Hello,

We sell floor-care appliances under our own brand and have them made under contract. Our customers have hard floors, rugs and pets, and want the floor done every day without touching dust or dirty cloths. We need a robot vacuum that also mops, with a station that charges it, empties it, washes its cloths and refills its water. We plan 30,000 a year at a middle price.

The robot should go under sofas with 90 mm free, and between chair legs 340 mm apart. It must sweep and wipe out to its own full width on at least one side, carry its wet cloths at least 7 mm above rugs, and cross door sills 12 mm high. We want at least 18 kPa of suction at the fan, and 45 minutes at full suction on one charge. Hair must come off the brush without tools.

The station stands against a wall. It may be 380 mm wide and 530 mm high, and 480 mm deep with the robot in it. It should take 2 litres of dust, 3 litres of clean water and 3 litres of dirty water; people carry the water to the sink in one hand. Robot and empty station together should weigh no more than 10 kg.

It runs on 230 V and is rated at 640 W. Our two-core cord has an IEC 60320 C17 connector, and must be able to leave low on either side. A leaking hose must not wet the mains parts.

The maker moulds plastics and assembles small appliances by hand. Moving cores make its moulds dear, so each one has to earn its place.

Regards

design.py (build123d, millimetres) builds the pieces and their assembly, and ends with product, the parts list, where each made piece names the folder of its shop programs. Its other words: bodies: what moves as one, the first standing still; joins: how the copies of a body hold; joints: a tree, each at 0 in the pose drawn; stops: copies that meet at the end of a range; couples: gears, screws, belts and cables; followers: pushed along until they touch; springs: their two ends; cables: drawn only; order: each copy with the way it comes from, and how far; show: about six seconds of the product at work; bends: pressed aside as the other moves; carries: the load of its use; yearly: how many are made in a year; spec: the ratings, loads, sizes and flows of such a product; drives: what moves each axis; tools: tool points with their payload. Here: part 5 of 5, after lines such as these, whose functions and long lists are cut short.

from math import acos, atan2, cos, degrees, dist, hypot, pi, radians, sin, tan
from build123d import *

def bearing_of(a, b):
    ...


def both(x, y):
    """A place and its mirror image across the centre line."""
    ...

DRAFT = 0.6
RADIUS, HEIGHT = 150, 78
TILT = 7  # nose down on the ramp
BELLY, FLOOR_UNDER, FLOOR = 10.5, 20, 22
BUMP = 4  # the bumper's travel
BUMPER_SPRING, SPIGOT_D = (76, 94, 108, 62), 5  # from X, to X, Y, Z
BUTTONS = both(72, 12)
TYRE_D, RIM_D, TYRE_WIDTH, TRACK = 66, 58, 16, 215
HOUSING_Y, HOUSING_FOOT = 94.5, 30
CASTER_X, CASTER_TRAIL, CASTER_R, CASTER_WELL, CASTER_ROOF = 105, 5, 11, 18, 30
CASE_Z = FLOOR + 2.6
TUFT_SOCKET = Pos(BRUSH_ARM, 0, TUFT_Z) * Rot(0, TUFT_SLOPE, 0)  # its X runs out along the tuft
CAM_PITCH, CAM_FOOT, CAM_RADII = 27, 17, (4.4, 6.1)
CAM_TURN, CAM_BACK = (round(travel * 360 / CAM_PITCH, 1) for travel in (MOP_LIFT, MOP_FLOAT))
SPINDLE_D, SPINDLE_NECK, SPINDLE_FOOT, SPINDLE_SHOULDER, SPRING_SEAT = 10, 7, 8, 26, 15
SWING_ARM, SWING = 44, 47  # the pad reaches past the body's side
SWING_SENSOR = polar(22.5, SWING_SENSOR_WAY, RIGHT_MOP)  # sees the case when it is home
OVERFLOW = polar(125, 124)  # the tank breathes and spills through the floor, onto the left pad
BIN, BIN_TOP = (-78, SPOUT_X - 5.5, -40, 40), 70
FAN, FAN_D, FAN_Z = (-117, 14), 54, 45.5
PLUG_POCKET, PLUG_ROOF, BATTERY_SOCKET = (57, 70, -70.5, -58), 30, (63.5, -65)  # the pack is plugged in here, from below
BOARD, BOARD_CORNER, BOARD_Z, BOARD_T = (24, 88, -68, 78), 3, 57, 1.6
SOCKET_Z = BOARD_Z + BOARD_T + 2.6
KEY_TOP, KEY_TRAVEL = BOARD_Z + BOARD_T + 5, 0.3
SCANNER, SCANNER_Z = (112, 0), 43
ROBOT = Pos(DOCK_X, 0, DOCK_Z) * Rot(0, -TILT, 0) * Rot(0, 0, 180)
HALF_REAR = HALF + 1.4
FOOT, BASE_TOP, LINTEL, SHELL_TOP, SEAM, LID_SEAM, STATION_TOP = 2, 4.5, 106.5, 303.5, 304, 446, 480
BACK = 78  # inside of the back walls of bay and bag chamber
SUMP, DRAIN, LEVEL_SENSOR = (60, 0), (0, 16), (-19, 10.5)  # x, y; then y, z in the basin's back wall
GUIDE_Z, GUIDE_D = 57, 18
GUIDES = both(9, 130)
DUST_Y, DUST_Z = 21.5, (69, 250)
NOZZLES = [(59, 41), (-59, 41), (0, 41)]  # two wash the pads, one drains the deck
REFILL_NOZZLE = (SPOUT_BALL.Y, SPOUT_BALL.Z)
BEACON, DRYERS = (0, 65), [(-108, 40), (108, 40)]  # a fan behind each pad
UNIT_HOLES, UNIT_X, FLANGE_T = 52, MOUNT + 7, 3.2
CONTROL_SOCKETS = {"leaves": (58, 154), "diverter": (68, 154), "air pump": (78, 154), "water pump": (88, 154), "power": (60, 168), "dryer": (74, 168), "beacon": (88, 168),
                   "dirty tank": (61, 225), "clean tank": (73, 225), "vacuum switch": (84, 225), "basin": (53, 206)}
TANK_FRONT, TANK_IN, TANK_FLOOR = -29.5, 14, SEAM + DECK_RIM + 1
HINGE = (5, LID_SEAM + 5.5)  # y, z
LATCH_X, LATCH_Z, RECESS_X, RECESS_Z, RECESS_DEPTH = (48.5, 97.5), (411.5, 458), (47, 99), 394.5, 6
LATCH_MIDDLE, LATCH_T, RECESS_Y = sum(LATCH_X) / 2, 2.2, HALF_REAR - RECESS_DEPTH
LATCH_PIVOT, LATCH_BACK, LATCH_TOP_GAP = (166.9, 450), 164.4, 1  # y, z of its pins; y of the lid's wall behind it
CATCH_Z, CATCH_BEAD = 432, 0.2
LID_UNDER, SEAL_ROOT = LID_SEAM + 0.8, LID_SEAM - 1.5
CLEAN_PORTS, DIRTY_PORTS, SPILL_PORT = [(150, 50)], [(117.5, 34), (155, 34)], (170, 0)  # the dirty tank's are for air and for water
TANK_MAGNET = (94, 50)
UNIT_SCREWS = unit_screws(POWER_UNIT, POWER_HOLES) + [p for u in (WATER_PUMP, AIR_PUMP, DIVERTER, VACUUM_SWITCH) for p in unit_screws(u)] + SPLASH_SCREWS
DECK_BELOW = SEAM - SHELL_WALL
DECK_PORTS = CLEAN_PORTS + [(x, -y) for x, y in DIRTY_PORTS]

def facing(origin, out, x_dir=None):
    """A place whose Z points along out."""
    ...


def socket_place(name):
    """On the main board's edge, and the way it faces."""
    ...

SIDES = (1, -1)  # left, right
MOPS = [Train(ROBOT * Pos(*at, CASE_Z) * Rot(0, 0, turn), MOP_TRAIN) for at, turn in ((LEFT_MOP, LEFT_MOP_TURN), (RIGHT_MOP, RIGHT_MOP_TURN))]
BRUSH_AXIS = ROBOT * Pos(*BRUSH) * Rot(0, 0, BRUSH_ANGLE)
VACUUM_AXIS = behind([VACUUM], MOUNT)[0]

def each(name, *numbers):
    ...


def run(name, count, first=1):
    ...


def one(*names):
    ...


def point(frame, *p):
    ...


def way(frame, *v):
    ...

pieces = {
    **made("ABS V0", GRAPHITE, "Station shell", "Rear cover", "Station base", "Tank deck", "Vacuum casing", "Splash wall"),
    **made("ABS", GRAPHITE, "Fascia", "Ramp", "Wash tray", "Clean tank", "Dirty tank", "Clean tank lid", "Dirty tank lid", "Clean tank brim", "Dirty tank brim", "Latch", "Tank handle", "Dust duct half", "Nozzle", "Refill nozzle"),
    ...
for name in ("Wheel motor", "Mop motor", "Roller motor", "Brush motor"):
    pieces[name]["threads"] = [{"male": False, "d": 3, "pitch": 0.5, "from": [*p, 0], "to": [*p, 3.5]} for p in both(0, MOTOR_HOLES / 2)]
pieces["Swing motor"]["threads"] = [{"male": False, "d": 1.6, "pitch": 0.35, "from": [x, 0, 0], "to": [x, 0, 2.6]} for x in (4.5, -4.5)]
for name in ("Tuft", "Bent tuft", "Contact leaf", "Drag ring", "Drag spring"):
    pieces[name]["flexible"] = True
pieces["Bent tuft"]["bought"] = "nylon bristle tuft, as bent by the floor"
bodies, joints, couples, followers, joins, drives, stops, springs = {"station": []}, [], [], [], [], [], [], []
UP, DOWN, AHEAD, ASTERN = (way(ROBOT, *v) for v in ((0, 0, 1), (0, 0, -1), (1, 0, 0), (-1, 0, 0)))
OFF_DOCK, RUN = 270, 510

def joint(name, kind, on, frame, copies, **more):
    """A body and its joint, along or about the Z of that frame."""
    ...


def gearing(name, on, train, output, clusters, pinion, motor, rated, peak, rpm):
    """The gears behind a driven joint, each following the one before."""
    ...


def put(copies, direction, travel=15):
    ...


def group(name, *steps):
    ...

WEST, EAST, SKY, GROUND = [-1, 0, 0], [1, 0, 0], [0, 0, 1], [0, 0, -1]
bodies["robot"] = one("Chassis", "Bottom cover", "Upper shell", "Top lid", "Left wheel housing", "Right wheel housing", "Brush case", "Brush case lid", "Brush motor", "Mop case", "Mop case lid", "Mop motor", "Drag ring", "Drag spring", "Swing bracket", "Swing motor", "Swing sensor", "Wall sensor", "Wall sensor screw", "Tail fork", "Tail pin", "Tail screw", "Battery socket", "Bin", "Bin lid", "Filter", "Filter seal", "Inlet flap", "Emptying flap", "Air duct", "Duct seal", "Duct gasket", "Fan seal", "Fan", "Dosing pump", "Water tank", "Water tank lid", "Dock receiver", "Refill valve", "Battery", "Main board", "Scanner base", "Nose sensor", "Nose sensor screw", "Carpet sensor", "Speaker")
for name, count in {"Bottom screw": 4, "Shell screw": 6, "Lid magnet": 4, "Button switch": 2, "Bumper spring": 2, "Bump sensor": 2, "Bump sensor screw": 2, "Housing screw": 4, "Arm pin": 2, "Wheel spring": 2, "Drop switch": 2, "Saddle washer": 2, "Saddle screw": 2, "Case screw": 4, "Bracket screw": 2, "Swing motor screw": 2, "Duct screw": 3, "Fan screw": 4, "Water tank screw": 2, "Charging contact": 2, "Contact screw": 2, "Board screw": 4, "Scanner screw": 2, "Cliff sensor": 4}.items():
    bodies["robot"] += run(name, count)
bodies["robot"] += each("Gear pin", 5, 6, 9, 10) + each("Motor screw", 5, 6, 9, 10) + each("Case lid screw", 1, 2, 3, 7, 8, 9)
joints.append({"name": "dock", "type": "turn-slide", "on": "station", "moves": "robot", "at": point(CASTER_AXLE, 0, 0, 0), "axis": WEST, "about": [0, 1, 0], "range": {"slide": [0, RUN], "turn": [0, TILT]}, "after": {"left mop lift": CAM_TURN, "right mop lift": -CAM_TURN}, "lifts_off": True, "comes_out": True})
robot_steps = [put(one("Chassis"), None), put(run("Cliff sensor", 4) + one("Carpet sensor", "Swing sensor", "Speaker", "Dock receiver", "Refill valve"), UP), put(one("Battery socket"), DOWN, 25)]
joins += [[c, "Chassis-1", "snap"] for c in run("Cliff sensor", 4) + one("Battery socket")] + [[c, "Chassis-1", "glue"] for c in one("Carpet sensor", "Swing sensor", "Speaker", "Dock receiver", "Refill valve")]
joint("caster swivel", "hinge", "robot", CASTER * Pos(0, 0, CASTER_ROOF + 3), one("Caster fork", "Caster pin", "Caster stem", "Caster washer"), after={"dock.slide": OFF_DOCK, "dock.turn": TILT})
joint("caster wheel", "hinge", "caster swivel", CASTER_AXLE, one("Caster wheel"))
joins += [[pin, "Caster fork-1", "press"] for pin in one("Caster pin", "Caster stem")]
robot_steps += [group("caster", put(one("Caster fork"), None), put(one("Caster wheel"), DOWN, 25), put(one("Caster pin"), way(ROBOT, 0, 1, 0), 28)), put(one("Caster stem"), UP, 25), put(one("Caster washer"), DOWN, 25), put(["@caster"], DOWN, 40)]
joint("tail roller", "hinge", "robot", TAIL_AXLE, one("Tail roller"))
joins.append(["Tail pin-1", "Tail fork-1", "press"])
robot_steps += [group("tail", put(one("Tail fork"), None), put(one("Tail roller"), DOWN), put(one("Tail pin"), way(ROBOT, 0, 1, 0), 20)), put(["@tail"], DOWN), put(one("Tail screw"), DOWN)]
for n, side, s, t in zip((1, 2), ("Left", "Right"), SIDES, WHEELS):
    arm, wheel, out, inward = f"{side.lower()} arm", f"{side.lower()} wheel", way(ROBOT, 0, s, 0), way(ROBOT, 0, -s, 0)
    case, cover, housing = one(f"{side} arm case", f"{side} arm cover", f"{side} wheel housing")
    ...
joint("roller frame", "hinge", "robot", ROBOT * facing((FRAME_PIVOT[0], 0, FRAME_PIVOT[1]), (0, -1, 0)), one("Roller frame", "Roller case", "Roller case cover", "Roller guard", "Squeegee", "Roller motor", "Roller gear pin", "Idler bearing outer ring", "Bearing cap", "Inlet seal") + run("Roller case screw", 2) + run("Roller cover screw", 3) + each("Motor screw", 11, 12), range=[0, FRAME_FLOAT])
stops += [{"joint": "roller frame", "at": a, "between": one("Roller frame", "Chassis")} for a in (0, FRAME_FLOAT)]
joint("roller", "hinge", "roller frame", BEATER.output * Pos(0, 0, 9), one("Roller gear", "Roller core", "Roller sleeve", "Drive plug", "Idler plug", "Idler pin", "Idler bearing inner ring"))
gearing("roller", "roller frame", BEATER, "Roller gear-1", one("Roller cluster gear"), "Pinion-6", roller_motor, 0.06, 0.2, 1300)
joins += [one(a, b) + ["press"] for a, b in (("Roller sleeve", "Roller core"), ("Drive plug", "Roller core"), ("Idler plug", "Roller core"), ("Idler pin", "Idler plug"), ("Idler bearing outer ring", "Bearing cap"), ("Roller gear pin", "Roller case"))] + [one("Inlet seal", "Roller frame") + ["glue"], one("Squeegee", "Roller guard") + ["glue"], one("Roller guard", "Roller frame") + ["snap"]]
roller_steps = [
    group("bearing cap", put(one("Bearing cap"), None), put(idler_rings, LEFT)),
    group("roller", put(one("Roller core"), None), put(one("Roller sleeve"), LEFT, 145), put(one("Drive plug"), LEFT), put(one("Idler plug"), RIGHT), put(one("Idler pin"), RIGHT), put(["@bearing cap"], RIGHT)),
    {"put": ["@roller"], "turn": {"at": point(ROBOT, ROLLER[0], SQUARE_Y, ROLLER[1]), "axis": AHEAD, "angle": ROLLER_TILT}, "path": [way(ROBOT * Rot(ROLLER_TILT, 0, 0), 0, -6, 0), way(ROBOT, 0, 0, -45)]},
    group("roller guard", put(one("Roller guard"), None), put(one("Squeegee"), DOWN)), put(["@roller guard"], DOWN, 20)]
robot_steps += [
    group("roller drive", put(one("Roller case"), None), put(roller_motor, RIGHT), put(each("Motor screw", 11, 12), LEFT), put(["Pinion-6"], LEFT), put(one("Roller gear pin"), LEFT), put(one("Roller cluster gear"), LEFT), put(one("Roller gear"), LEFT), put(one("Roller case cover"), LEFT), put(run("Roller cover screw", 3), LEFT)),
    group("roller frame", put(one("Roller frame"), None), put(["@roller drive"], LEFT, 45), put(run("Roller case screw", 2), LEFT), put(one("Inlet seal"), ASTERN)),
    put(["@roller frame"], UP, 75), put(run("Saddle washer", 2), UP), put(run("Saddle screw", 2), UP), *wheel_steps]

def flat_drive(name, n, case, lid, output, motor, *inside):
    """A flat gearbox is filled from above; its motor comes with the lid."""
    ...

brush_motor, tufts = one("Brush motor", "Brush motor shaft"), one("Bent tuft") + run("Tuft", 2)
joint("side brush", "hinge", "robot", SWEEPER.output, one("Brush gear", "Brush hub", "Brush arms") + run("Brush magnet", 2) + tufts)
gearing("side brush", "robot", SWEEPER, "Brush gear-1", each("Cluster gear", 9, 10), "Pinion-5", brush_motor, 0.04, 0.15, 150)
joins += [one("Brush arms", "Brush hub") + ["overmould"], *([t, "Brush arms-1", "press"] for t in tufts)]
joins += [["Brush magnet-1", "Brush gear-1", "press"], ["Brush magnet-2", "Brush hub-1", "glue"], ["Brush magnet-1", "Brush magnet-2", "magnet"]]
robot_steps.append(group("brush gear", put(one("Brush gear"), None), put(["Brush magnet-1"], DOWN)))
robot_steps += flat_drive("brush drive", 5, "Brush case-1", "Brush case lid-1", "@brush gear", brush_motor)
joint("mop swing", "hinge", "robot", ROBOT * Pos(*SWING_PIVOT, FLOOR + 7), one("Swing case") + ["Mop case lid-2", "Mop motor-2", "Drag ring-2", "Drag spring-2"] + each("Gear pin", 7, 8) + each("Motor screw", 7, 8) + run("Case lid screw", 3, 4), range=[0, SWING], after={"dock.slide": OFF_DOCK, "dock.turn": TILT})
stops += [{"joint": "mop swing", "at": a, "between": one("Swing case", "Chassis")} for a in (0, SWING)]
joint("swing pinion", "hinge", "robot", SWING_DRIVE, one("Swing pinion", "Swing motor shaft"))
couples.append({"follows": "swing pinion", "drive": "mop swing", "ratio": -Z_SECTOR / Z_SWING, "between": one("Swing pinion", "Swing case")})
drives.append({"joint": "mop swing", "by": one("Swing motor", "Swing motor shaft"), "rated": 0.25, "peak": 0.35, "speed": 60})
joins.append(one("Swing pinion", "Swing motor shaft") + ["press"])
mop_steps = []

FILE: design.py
for n, side, s, t, on, case in zip((1, 2), ("Left", "Right"), SIDES, MOPS, ("robot", "mop swing"), one("Mop case", "Swing case")):
    mop, lift, cam, motor = f"{side.lower()} mop", f"{side.lower()} mop lift", f"{side} cam gear-1", [f"Mop motor-{n}", f"Mop motor shaft-{n}"]
    spindle, pin, spring, magnet, holder, keeper, cloth, collar, clip = (f"{name}-{n}" for name in ("Mop spindle", "Cross pin", "Mop spring", "Spindle magnet", "Mop holder", "Holder screw", "Mop pad", "Drag ring", "Drag spring"))
    joint(mop, "hinge", on, t.output, [cam, spring])
    gearing(mop, on, t, cam, each("Cluster gear", 2 * n + 3, 2 * n + 4), f"Pinion-{n + 2}", motor, 0.2, 0.6, 170)
    # Reversed, the gear turns under the spindle, which its drag ring holds back: the cross pin climbs the cam
    joint(lift, "screw", mop, t.output, [spindle, pin, magnet, holder, keeper, cloth], pitch=s * CAM_PITCH, range=sorted([-s * CAM_BACK, s * CAM_TURN]), holds_by=[collar, spindle])
    stops += [{"joint": lift, "at": a, "between": [pin, cam]} for a in (-s * CAM_BACK, s * CAM_TURN)]
    springs.append({"copy": spring, "from": [lift, point(t.output, 0, 0, SPINDLE_SHOULDER - CASE_Z)], "to": [mop, point(t.output, 0, 0, SPRING_SEAT)]})
    joins += [[pin, spindle, "press"], [magnet, spindle, "glue"], [keeper, magnet, "magnet"]]
    joins.append([cloth, holder, "glue"])  # the pad clings to hook tape that is stuck on the holder
    joins.append([clip, collar, "clamp"])
    robot_steps.append(group(f"{mop} drag", put([collar], None), put([clip], DOWN)))
    robot_steps += flat_drive(f"{mop} drive", n + 2, case, f"Mop case lid-{n}", cam, motor, put([f"@{mop} drag"], UP, 20), put([spring], DOWN, 25), put([spindle], DOWN, 45), put([pin], way(t.output, 1, 0, 0)), put([magnet], DOWN, 20))
    mop_steps += [group(f"{mop} holder", put([holder], None), put([keeper], UP), put([cloth], DOWN)), put([f"@{mop} holder"], DOWN, 25)]

joint("fan", "hinge", "robot", ROBOT * Pos(*FAN, FAN_Z + 18), one("Fan impeller"))
joint("scanner", "hinge", "robot", ROBOT * Pos(*SCANNER, SCANNER_Z + 6), one("Scanner head"))
drives += [{"joint": "fan", "by": one("Fan", "Fan impeller"), "rated": 0.007, "peak": 0.015, "speed": 240000}, {"joint": "scanner", "by": one("Scanner base", "Scanner head"), "rated": 0.002, "peak": 0.006, "speed": 2160}]
joint("bumper", "slide", "robot", ROBOT * facing((RADIUS - 10, 0, 50), (-1, 0, 0)), one("Bumper", "Bumper strip", "Nose window") + run("Strip screw", 4), range=[0, BUMP])
stops += [{"joint": "bumper", "at": a, "between": one("Bumper", "Upper shell")} for a in (0, BUMP)]
springs += [{"copy": f"Bumper spring-{n}", **{end: [body, point(ROBOT, x, s * BUMPER_SPRING[2], BUMPER_SPRING[3])] for end, body, x in zip(("from", "to"), ("robot", "bumper"), BUMPER_SPRING)}} for n, s in zip((1, 2), SIDES)]
joins += [one(a, b) + [how] for a, b, how in (
    ("Nose window", "Bumper", "glue"), ("Duct seal", "Air duct", "glue"), ("Duct gasket", "Air duct", "glue"), ("Fan seal", "Air duct", "glue"), ("Water tank lid", "Water tank", "weld"), ("Filter seal", "Filter", "glue"),
    ("Bin lid", "Bin", "snap"), ("Bin", "Chassis", "rests"), ("Filter", "Bin", "rests"), ("Battery", "Bottom cover", "rests"))]
joins += [[flap, "Bin-1", "glue"] for flap in one("Inlet flap", "Emptying flap")]  # by its top edge only, so that the air bends it open
for n, p in enumerate(BUTTONS, 1):
    switch = [f"Button switch-{n}", f"Button switch stem-{n}"]
    joint(f"button {n}", "slide", "robot", ROBOT * facing((*p, KEY_TOP), (0, 0, -1)), [f"Button-{n}", switch[1]], range=[0, KEY_TRAVEL], holds_by=switch)
    stops += [{"joint": f"button {n}", "at": a, "between": switch} for a in (0, KEY_TRAVEL)]
    joins += [[switch[0], "Main board-1", "solder"], [f"Button-{n}", switch[1], "press"]]
joins += [[m, "Top lid-1", "glue"] for m in run("Lid magnet", 4)] + [[m, s, "magnet"] for m, s in zip(run("Lid magnet", 4), each("Shell screw", 1, 2, 5, 6))]
robot_steps += [
    put(run("Case screw", 4), DOWN),
    group("swing drive", put(one("Swing bracket"), None), put(one("Swing motor", "Swing motor shaft"), UP), put(run("Swing motor screw", 2), DOWN), put(one("Swing pinion"), DOWN)), put(["@swing drive"], UP, 50), put(run("Bracket screw", 2), UP),
    group("air duct", put(one("Air duct"), None), put(one("Duct seal"), AHEAD), put(one("Duct gasket"), DOWN), put(one("Fan seal"), UP)), put(["@air duct"], UP, 55), put(run("Duct screw", 3), DOWN),
    put(run("Charging contact", 2), UP, 40), put(run("Contact screw", 2), UP),
    put(one("Fan", "Fan impeller"), UP, 30), put(one("Dosing pump"), UP, 30), put(run("Fan screw", 4), UP),
    group("water tank", put(one("Water tank"), None), put(one("Water tank lid"), UP)), put(["@water tank"], UP, 40), put(run("Water tank screw", 2), UP),
    put(one("Nose sensor"), UP, 40), put(one("Nose sensor screw"), UP), put(one("Scanner base", "Scanner head"), UP, 35), put(run("Scanner screw", 2), UP),
    group("main board", put(one("Main board"), None), put(run("Button switch", 2) + run("Button switch stem", 2), UP), put(run("Button", 2), UP)), put(["@main board"], UP, 20), put(run("Board screw", 4), UP), put(run("Bumper spring", 2), AHEAD),
    group("upper shell", put(one("Upper shell"), None), put(run("Bump sensor", 2) + one("Wall sensor"), DOWN), put(run("Bump sensor screw", 2) + one("Wall sensor screw"), DOWN)), put(["@upper shell"], UP, 55), put(run("Shell screw", 6), UP),
    group("bumper", put(one("Bumper"), None), put(one("Nose window"), ASTERN)), put(["@bumper"], UP, 60), put(one("Bumper strip"), DOWN, 30), put(run("Strip screw", 4), DOWN),
    put(one("Battery"), DOWN, 55), put(one("Bottom cover"), DOWN, 25), put(run("Bottom screw", 4), DOWN), *roller_steps,
    group("side brush", put(one("Brush hub"), None), put(["Brush magnet-2"], UP), put(one("Brush arms"), DOWN), *(put([t], way(BRUSH_AXIS * Rot(0, 0, 120 * k) * TUFT_SOCKET, 1, 0, 0)) for k, t in enumerate(tufts))), put(["@side brush"], DOWN), *mop_steps,
    group("bin", put(one("Bin"), None), put(one("Inlet flap"), ASTERN, 5) | {"path": [way(ROBOT, -5, 0, 0), way(ROBOT, 0, 0, 50)]}, put(one("Emptying flap"), ASTERN), group("filter", put(one("Filter"), None), put(one("Filter seal"), ASTERN)), put(["@filter"], UP, 50), put(one("Bin lid"), UP)), put(["@bin"], UP, 60),
    group("top lid", put(one("Top lid"), None), put(run("Lid magnet", 4), DOWN)), put(["@top lid"], UP)]

# The station
joint("vacuum", "hinge", "station", VACUUM_AXIS * Pos(0, 0, 50), one("Vacuum impeller"))
drives.append({"joint": "vacuum", "by": one("Vacuum motor", "Vacuum impeller"), "rated": 0.12, "peak": 0.3, "speed": 180000})
for n, p in enumerate(GUIDES, 1):
    joint(f"guide roller {n}", "hinge", "station", Pos(*p, GUIDE_Z), [f"Guide roller-{n}"])
LID_EDGE = (0.85, STATION_TOP)  # thrown right back, a lid lies with this edge along its tank's wall
LID_OPEN = round(360 - bearing_of(HINGE, LID_EDGE) - degrees(acos((TANK_IN + 0.2 - HINGE[0]) / dist(HINGE, LID_EDGE))), 1)
LATCH_EDGE = (HALF_REAR - LATCH_T, LATCH_Z[1])  # flipped up, a latch stops with this edge on the lid's wall
LATCH_OPEN = round(degrees(acos((LATCH_BACK + (LATCH_Z[1] - LID_UNDER) * tan(radians(DRAFT)) - LATCH_PIVOT[0]) / dist(LATCH_PIVOT, LATCH_EDGE))) - bearing_of(LATCH_PIVOT, LATCH_EDGE), 1)
LID_GIVE = round(degrees(1.4 * CATCH_BEAD / (LATCH_PIVOT[0] - HINGE[0])), 2)  # a lid sinks into its seal while the hook passes the bead
TANK_LIFT, tank_steps = 190, []
for n, kind, s in zip((1, 2), ("Clean", "Dirty"), SIDES):
    name, (body, seal, lid, brim), pair = f"{kind.lower()} tank", one(f"{kind} tank", f"{kind} tank seal", f"{kind} tank lid", f"{kind} tank brim"), (2 * n - 1, 2 * n)
    valve, pins, flip_catch, latch_pins = "Tank valve-1" if s > 0 else "Float valve-1", each("Hinge pin", *pair), f"Latch-{n}", each("Latch pin", *pair)
    magnet, grip, grip_screws = f"Tank magnet-{n}", f"Tank handle-{n}", each("Handle screw", *pair)
    joint(name, "slide", "station", Pos(80, s * 90, SEAM), [body, seal, valve, magnet], range=[0, TANK_LIFT], comes_out=True, lifts_off=True)
    joint(f"{name} lid", "hinge", name, facing((80, s * HINGE[0], HINGE[1]), (s, 0, 0)), [lid, brim, *pins, grip, *grip_screws], range=[-LID_GIVE, LID_OPEN], after={name: TANK_LIFT, f"{name} latch": LATCH_OPEN}, holds_by="hand")
    joint(f"{name} latch", "hinge", f"{name} lid", facing((LATCH_MIDDLE, s * LATCH_PIVOT[0], LATCH_PIVOT[1]), (s, 0, 0)), [flip_catch, *latch_pins], range=[0, LATCH_OPEN], after={f"{name} lid": -LID_GIVE}, holds_by=[flip_catch, body])
    stops += [{"joint": f"{name} lid", "at": LID_OPEN, "between": [lid, body]}, {"joint": f"{name} latch", "at": LATCH_OPEN, "between": [flip_catch, lid]}]
    joins += [[seal, body, "press"], [valve, body, "glue"], [magnet, body, "glue"], [brim, lid, "glue"], *([pin, lid, "press"] for pin in pins), *([pin, flip_catch, "press"] for pin in latch_pins)]
    from_the_middle = [{"put": [pin], "path": [[x * 13, 0, 0], [0, 0, -15.5], [0, -s * 15, 0], [0, 0, -40]]} for pin, x in zip(latch_pins, (1, -1))]
    lid_way = [[0, 0, -CATCH_BEAD - 0.1], [0, 3.6, 0], [0, 0, 50]] if s > 0 else [[0, 0, 50]]  # the ribbed lid comes straight down, with its latch flipped open
    tank_steps += [group(f"{name} lid", put([lid], None), put([flip_catch], [0, s, 0]), *from_the_middle, put([grip], SKY), put(grip_screws, GROUND)),
                   group(name, put([body], None), put([valve], SKY, 145), put([magnet], GROUND), put([seal], SKY), {"put": [f"@{name} lid"], "path": lid_way}, put(pins[:1], WEST, 30), put(pins[1:], EAST), put([brim], WEST, 20)), put([f"@{name}"], SKY, TANK_LIFT)]
joins += [[c, "Station base-1", "glue"] for c in run("Foot", 4)] + [[c, "Station shell-1", "press"] for c in one("Dust cuff", "Dust bag")] + [[c, "Station shell-1", "glue"] for c in run("Dust duct half", 2) + run("Nozzle", 3) + one("Refill nozzle", "Beacon", "Chamber gasket")]
for magnet, keeper in zip(run("Panel magnet", 4), run("Keeper magnet", 4)):
    joins += [[magnet, "Front panel-1", "glue"], [keeper, "Station shell-1", "glue"], [magnet, keeper, "magnet"]]
joins += [[c, "Tank deck-1", "glue"] for c in run("Port seal", 3) + run("Tank sensor", 2)] + [[c, "Station base-1", "glue"] for c in one("Drain elbow", "Level sensor")] + [one("Refill spout", "Refill nozzle") + ["press"]]
joins += [one("Splash seal", "Splash wall") + ["glue"], run("Dust duct half", 2) + ["weld"], one("Mains inlet", "Rear cover") + ["snap"], one("Ramp", "Station base") + ["rests"], one("Wash tray", "Station base") + ["rests"]]
order = [
    put(one("Station shell"), None), put(run("Nozzle", 3) + one("Refill nozzle", "Beacon", "Dust cuff", "Chamber gasket") + run("Contact leaf", 2), WEST, 100), put(one("Refill spout") + run("Leaf screw", 2) + run("Keeper magnet", 4), WEST),
    group("dust duct", put(["Dust duct half-1"], None), put(["Dust duct half-2"], [0, -1, 0])), put(["@dust duct"], EAST, 85),
    put(["Vacuum mount-1"], EAST, 85), put(one("Vacuum motor", "Vacuum impeller"), EAST, 85), put(["Vacuum mount-2"], EAST), put(one("Vacuum casing"), EAST, 95), put(run("Casing screw", 3), EAST),
    put(one("Power unit", "Water pump", "Air pump", "Diverter valve", "Vacuum switch", "Control board") + run("Dryer fan", 2), EAST, 110),
    group("splash wall", put(one("Splash wall"), None), put(one("Splash seal"), SKY)), put(["@splash wall"], EAST, 190), put(run("Unit screw", len(UNIT_SCREWS)) + run("Dryer screw", 4) + run("Control board screw", 4), EAST),
    group("base", put(one("Station base"), None), *({"put": one(name), "path": [[-out, 0, 0], [0, 0, 35]]} for name, out in (("Level sensor", 9), ("Drain elbow", 26))), put(run("Guide roller", 2), SKY), put(run("Guide washer", 2), SKY), put(run("Guide screw", 2), SKY), put(run("Foot", 4), GROUND)), put(["@base"], GROUND, 70), put(run("Base screw", 3), GROUND),
    group("rear cover", put(one("Rear cover"), None), put(one("Mains inlet"), EAST, 20)), put(["@rear cover"], EAST, 60), put(run("Rear screw", 4), EAST, 60), put(each("Base screw", 4, 5), GROUND),
    group("deck", put(one("Tank deck"), None), put(one("Fascia"), SKY), put(run("Fascia screw", 3), GROUND), put(run("Port seal", 3), SKY), put(run("Tank sensor", 2), GROUND)), put(["@deck"], SKY, 30), put(run("Deck screw", 3), SKY),
    put(one("Ramp"), SKY, 30), {"put": one("Wash tray"), "path": [[0, 0, 9.6], [-150, 0, 0]]}, put(one("Dust bag"), WEST, 125),
    group("front panel", put(one("Front panel"), None), put(run("Panel magnet", 4), EAST)), put(["@front panel"], WEST, 50),
    *tank_steps, group("robot", *robot_steps), {"put": ["@robot"], "path": [[-4.4, 0, 0], [0, 0, 2.8], [-25, 0, 0], [0, 0, -2.8], [30 - OFF_DOCK, 0, 0]]}]  # its pads go over the basin's rim


def cable(d, start, points, end, on="station", ends_on=None, finish="black rubber"):
    """Leaves its first point along start and reaches its last along end."""
    frame, spots = Location() if on == "station" else ROBOT, [Vector(p) for p in points]
    ways = [Vector(start), *((b - a).normalized() + (c - b).normalized() for a, b, c in zip(spots, spots[1:], spots[2:])), Vector(end)]
    holders = [on] * (len(points) - 1) + [ends_on or on]
    return {"d": d, "finish": finish, "through": [[body, point(frame, *p), way(frame, *v.normalized())] for body, p, v in zip(holders, points, ways)]}


def hose(d, start, points, end, on="station"):
    return cable(d, start, points, end, on, finish="#e8e8e2 rubber")


def robot_lead(socket, d, points, end, ends_on=None):
    at, out = socket_place(socket)
    return cable(d, (*out, 0), [(*at, SOCKET_Z), *points], end, "robot", ends_on)


def twin(lead):
    """A two-pole lead as its red and its black wire, side by side."""
    d, side, wires = lead["d"] / 2, Vector(1, 1, 2), {"red rubber": [], "black rubber": []}
    for body, at, ahead in lead["through"]:
        side = (side - Vector(ahead) * side.dot(Vector(ahead))).normalized()
        for s, through in zip(SIDES, wires.values()):
            through.append([body, [round(v, 2) for v in Vector(at) + side * s * d / 2], ahead])
    return [{"d": d, "finish": finish, "through": through} for finish, through in wires.items()]


def station_lead(socket, d, points, end):
    return cable(d, EAST, [(UNIT_X + BOARD_T + 8, *CONTROL_SOCKETS[socket]), *points], end)


# Electrics. Each lead is named after its socket.
# Robot rails: VBAT 14.4 V, 5 A, from the pack through its socket and a 7 A fuse ("battery"); VDOCK 20 V, 1 A, from the contacts ("charge") through a diode
#   to a MAX1873 charger (1 A, 16.8 V), which runs without the controller; 5 V, 2 A, buck converter; 3.3 V, 0.8 A, linear regulator.
#   The left button or the dock switches both low rails on; the controller holds them, and lets go at a long press or a low pack.
# H-bridges DRV8870 on VBAT, limited to 1.1 A: "left wheel" and "right wheel" (with their Hall encoders), "left mop", "right mop"; to 0.11 A: "swing" (with its encoder).
# Low-side MOSFETs with freewheel diodes: "roller" and "brush" on VBAT, each with a shunt; "pump" on 5 V. "fan": VBAT, 3 A, with PWM and speed signal to its own driver.
# Inputs of the controller: "scanner" (5 V, serial), "cliff 1" to "cliff 4", "nose", "wall", "carpet", "swing home", "dock receiver" (two eyes and a sender),
#   both bump sensors, both drop switches, and two buttons, at either of which it stops every drive. "speaker": class D amplifier.
# Station rails: 230 V, 3 A, from the inlet to the power unit, whose triac runs the vacuum motor; 20 V, 3 A, from the power unit ("power"); 5 V, linear regulator.
# MOSFETs on 20 V: "water pump", "air pump", "diverter", "dryer" (both fans); "leaves" (the charging contacts) through a resettable fuse and a shunt; "beacon" (sender and receiver) on 5 V.
# Inputs that stop the pumps: "clean tank" and "dirty tank" (in place), "basin" (level), "vacuum switch" (the float has shut: the dirty tank is full).
# The leads that pass the splash wall hang in a drip loop under its slot.
# The leads' plugs and the mains cord are left out, and the two drips and the two wash hoses each start at one port without their tee
TAIL_END, NOZZLE_END = DECK_BELOW - 15, BACK + 13
cables = [
    robot_lead("left wheel", 2.4, [(85, 104, 66), (70.5, 110, 70), (57, 86, 62.5), (49, 84, 60)], (-1, 0, 0), "left arm"),
    robot_lead("right wheel", 2.4, [(30.5, -79.5, 63), (-4.5, 2 - HOUSING_Y, 65), (-5, -84, 45), (29.8, -84.4, 60)], (1, 0, 0), "right arm"),
    *twin(robot_lead("roller", 2, [(4, 23, 59.5), (-1.1, 37, 52.2)], (0, 1, 0), "roller frame")),
    *twin(robot_lead("right mop", 2, [(-26, -77, 69.5), (-70.9, -98.4, 69.2)], (-1, 0, 0), "mop swing")),
    robot_lead("battery", 3, [(4.5, -42, 57), (*BATTERY_SOCKET, PLUG_ROOF + 11)], (0, 0, -1)),
    cable(1.6, (0, -1, 0), [(78, -58.5, 17.5), (74.5, -65.5, 15.5), (67, -67, 17), (*BATTERY_SOCKET, PLUG_ROOF - 6)], (0, 0, 1), "robot"),  # the pack's own flat lead
    robot_lead("scanner", 2.6, [(105.5, -47.5, 62), (89.5, -50, 41.5), (96.5, -15.6, 48)], (0.7, 0.7, 0)),
    robot_lead("nose", 1.6, [(113, -27, 54), (130, -13, 35.5)], (0, 1, 0)),
    robot_lead("wall", 1.6, [(92.5, -45.5, 69), (75, -85, 66.5), (73, -114.6, 64.5)], (0, -1, 0)),
    robot_lead("cliff 1", 1.6, [(112, 24, 52.5), (128.6, 19.2, 29)], (0, 0, -1)),
    robot_lead("cliff 2", 1.6, [(112.5, -25, 45.5), (128.6, -19.2, 29)], (0, 0, -1)),
    robot_lead("cliff 3", 1.6, [(86, 84.5, 40), (64, 110.9, 29)], (0, 0, -1)),
    robot_lead("cliff 4", 1.6, [(96.5, -63, 54), (64, -110.9, 29)], (0, 0, -1)),
    robot_lead("carpet", 1.6, [(107, 33.5, 51), (117, 34, 28.6)], (0, 0, -1)),
    *twin(robot_lead("speaker", 1.6, [(99, 45.5, 54.5), (103, 56, 27)], (0, 0, -1))),
    robot_lead("left bump", 1.6, [(103, 67, 62.5), (114, 69.5, 64)], (1, 0, 0)),
    robot_lead("right bump", 1.6, [(78.5, -77, 62), (114, -69.5, 64)], (1, 0, 0)),
    *twin(robot_lead("brush", 1.6, [(88.5, -76.5, 65), (104.5, -64.5, 71), (111.5, -42, 66.5), (112.6, -39.6, 55.7)], (0, 0, -1))),
    *twin(robot_lead("left drop", 1.6, [(24, 82, 24), (11.5, 86, 24.5), (17.6, HOUSING_Y - 2.9, 27.5)], (1, 0, 0))),
    *twin(robot_lead("right drop", 1.6, [(34.5, -83, 37), (11, -85.5, 32.5), (17.6, 2.9 - HOUSING_Y, 27.5)], (1, 0, 0))),
    *twin(robot_lead("left mop", 2, [(0, 28, 48.5), (-14, 45.5, 45), (-18.5, 69.5, 67), (-38.5, 72.2, 69.2)], (-1, 0, 0))),
    robot_lead("fan", 2.4, [(-7.5, 38, 41), (-38, 49.5, 55), (-88.5, 48, 63), (-117, 29, 65.5)], (0, -1, 0)),
    robot_lead("swing", 2.4, [(29, -80, 66), (-32.4, -60.2, 62.4)], (-1, 0, 0)),
    robot_lead("swing home", 1.6, [(-72.5, -44, 43.5), (*SWING_SENSOR, FLOOR + 10)], (0, 0, -1)),
    *twin(robot_lead("pump", 1.6, [(-10, -40.5, 61.5), (-67.5, -43, 64), (-99, -30, 60)], (-1, 1, -0.6))),
    robot_lead("dock receiver", 2, [(-27, -50, 64.5), (-99, -34, 68.5), (-142.5, -1, 39)], (0, 0, -1)),
    robot_lead("charge", 1.3, [(5, 15, 49.5), (-10.5, 42.5, 42.5), (-30.5, 48, 42), (-89.5, 51.5, 41.5), (-114, 51.5, 40.5), (-125, 49, 40), (-129.5, 45, 39)], (-0.7, -0.7, -0.3)),  # left contact
    robot_lead("charge", 1.3, [(8, -25.5, 52.5), (-17.5, -48, 50.5), (-69, -48.5, 50.5), (-103, -46, 44), (-129.5, -45, 39)], (-1, 0, -0.3)),  # right contact
    hose(3, (0, 0.77, 0.64), [(-141, 30.8, 42.4), (-138, 41.5, 45.5), (-112.5, 76.5, 23.5), (-107, 82.5, 26.5), (-104.9, 85, 34)], (0, 0, 1), "robot"),  # refill hose
    hose(3, (0, 0, -1), [(-92.1, 98.7, 34), (-94, 95.5, 26), (-98, 88, 23.5), (-112.5, 58, 43), (-125.5, 44, 62), (-135, 17, 67), (-122.5, -14, 67.5), (-102.5, -45, 69), (-107, -58, 64.5), (-120, -58, 59.5), (-126.5, -43, 58)], (0, 1, 0), "robot"),  # feed hose
    hose(3, (0, -1, 0), [(-126.5, -43, 50), (-118, -57.5, 55.5), (-103, -50.5, 63), (-99, -7.5, 65.5), (-94.5, 34.5, 66), (-77.5, 46, 57.5), (-54.5, 48, 39.5), (-50, 48, 29)], (0, 0, -1), "robot"),  # left drip
    hose(3, (0, -1, 0), [(-126.5, -43, 50), (-92, -68.5, 59), (-50, -48, 29)], (0, 0, -1), "robot"),  # right drip
    hose(3, (0, 0, -1), [(*OVERFLOW, 34), (*OVERFLOW, 29)], (0, 0, -1), "robot"),  # overflow
    hose(10, (0, 0, -1), [(*DECK_PORTS[2], TAIL_END), (155.5, 47.5, 199), (154.5, 44.5, 142), (139.5, 11.5, 46), (93.7, *DRAIN)], (-1, 0, 0)),  # drain hose
    hose(6, (0, 0, -1), [(*SPILL_PORT, TAIL_END), (155.5, 9.5, 195.5), (135.5, 5.5, 114), (NOZZLE_END, *NOZZLES[2])], (-1, 0, 0)),  # spill hose
    hose(6, (0, 0, -1), [(*DECK_PORTS[0], TAIL_END), (155, 60, 232.5), (163.5, 78, 180), (171, 92, 125), (152, 95, 104)], (-1, 0, 0)),  # clean hose
    hose(6, (0, 0, -1), [(*DECK_PORTS[1], TAIL_END), (137.5, 45.5, 247.5), (110, 65, 248)], (-1, 0, 0)),  # air hose
    hose(6, (1, 0, 0), [(110, 79, 248), (140, 76, 205), (163, 68, 140), (172, 85, 92), (152, 95, 75)], (-1, 0, 0)),  # on from the vacuum switch
    hose(6, (1, 0, 0), [(152, 109, 104), (171, 112, 85), (168, 98, 48), (153, 72, 26), (130, 57, 22)], (-1, 0, 0)),  # pump hose
    hose(6, (1, 0, 0), [(130, 46.5, 28.1), (148, 44, 46), (136, 32, 70), (130, -4, 68), (114, -20, 66), (NOZZLE_END, *REFILL_NOZZLE)], (-1, 0, 0)),  # refill line
    hose(6, (1, 0, 0), [(130, 46.5, 15.9), (146, 52, 24), (147, 61, 39), (131, 67, 49), (NOZZLE_END, *NOZZLES[0])], (-1, 0, 0)),  # left wash
    hose(6, (1, 0, 0), [(130, 46.5, 15.9), (153, 25, 17), (140, -22, 28), (115, -53, 39), (NOZZLE_END, *NOZZLES[1])], (-1, 0, 0)),  # right wash
    cable(4, (-1, 0, 0), [(163, -100, 21.5), (139, -104.5, 45), (129, -110.5, 71.5), (118, -112, 76)], (-1, 0, 0)),  # mains
    cable(3.5, (1, 0, 0), [(118, -112, 92), (156, -89, 113), (169, -68.4, 152.7)], (0, 0.38, 0.92)),  # vacuum
    station_lead("power", 3, [(133, 29, 119), (138, -0.5, 102.5), (135.5, -24.5, 116), (118, -72, 92)], (-1, 0, 0)),
    *twin(station_lead("water pump", 2, [(109.5, 93, 146), (108, 102, 117.5)], (0, 0, -1))),
    *twin(station_lead("air pump", 2, [(108, 77, 130), (108, 76, 86), (108, 88.5, 75)], (0, 1, 0))),
    *twin(station_lead("diverter", 2, [(113, 66, 140.5), (112, 50, 70), (108, 48, 33)], (0, 0, -1))),
    *twin(station_lead("dryer", 2, [(132.5, 34, 133.5), (146, -4.5, 104), (140, -24, 115), (120, -70, 64), (100, -88.3, 40)], (0, -1, 0))),
    *twin(station_lead("dryer", 2, [(116, 72, 150), (118, 70, 100), (108, 72, 52), (100, 88.3, 40)], (0, 1, 0))),
    station_lead("beacon", 2.2, [(91.5, 34.5, 123), (90, 14, 121), (88, *BEACON)], (-1, 0, 0)),
    station_lead("basin", 1.6, [(91.5, 46.5, 134.5), (84.5, 0.5, 81), (76.6, *LEVEL_SENSOR)], (-1, 0, 0)),
    station_lead("dirty tank", 1.6, [(110.5, 47, 246), (99, -23, 279), (*both(*TANK_MAGNET)[1], DECK_BELOW - 4)], (0, 0, 1)),
    station_lead("clean tank", 1.6, [(103.5, 58, 253.5), (*TANK_MAGNET, DECK_BELOW - 4)], (0, 0, 1)),
    *twin(station_lead("vacuum switch", 1.6, [(104, 86, 229.5), (98, 82.4, 244.4)], (0, -0.95, 0.33))),
    station_lead("leaves", 1.3, [(96.5, 52, 120.5), (83.5, 52, 98), (73.5, 50.5, 98), (72, 44.5, 99.5), (77.6, 41, 101)], (1, 0, 0)),  # left leaf
    station_lead("leaves", 1.3, [(124.5, 32.5, 131.5), (154.5, 0, 103), (137.5, -26, 118.5), (83.5, -52, 97), (73.5, -50.5, 98), (72, -44.5, 100), (77.6, -41, 101)], (1, 0, 0)),  # right leaf
]


def driving(distance, pitch=0, arms=0):
    """The robot so far out of the station, its wheels having rolled."""
    turn = degrees(distance / (TYRE_D / 2))
    return {"dock.slide": distance, "dock.turn": pitch, "left wheel": -turn, "right wheel": turn, "caster wheel": degrees(distance / CASTER_R), "left arm": arms, "right arm": arms, "scanner": 3 * distance}


def mopping(turn, lift=0):
    return {"left mop": turn - lift, "right mop": lift - turn, "left mop lift": lift, "right mop lift": -lift}


show = [
    {"move": mopping(0, CAM_TURN) | {"vacuum": 720}, "seconds": 0.6},  # the bin is emptied, and the pads rise
    {"move": driving(19), "seconds": 0.3, "steady": True},  # over the chocks
    {"move": driving(28, 1.8), "seconds": 0.1, "steady": True},
    {"move": driving(45, 3.1), "seconds": 0.2, "steady": True},  # the tail comes down on its roller
    {"move": driving(58, 3.5, 1), "seconds": 0.1, "steady": True},
    {"move": driving(73, 3.95, 6), "seconds": 0.1, "steady": True},  # the sprung wheels step off the ramp
    {"move": driving(173, TILT), "seconds": 0.9, "steady": True},  # the tail is back on its wheels
    {"move": driving(OFF_DOCK - 40, TILT), "seconds": 0.5, "steady": True},
    {"move": driving(OFF_DOCK, TILT) | mopping(0), "seconds": 0.4, "steady": True},
    {"move": driving(OFF_DOCK + 120, TILT) | mopping(360) | {"mop swing": SWING, "side brush": 360, "roller": -720, "fan": 720}, "seconds": 1.3, "steady": True},
    {"move": driving(RUN, TILT) | mopping(720) | {"mop swing": 0, "side brush": 720, "roller": -1440, "fan": 1440}, "seconds": 1.3, "steady": True},
]

product = {
    "name": "Robot vacuum and mop with cleaning station",
    "yearly": 30000,
    "pieces": pieces, "bodies": bodies, "joins": joins, "joints": joints, "stops": stops, "couples": couples, "followers": followers, "springs": springs, "drives": drives, "cables": cables, "order": order,
    "bends": [one("Bent tuft", "Roller guard"), ["Contact leaf-1", "Charging contact-2"], ["Contact leaf-2", "Charging contact-1"]],
    "tools": [{"on": "Bin-1", "at": point(ROBOT, sum(BIN[:2]) / 2, 0, FLOOR), "payload_kg": 0.2}],
    "carries": [{"on": one("Clean tank"), "newtons": 35}, {"on": one("Dirty tank"), "newtons": 33}],
    "show": show,
    "spec": {"grams": 8900,  # an estimate: 2.9 kg of robot, 6 kg of empty station
             "size": [None, None, STATION_TOP], "volts": 230, "watts": 640,
             "flows": [{"of": "air", "in": [BACK, DUST_Y, DUST_Z[0]], "out": [BACK, DUST_Y, DUST_Z[1]], "bore": 14}]},  # from the robot's dust port to the bag
}
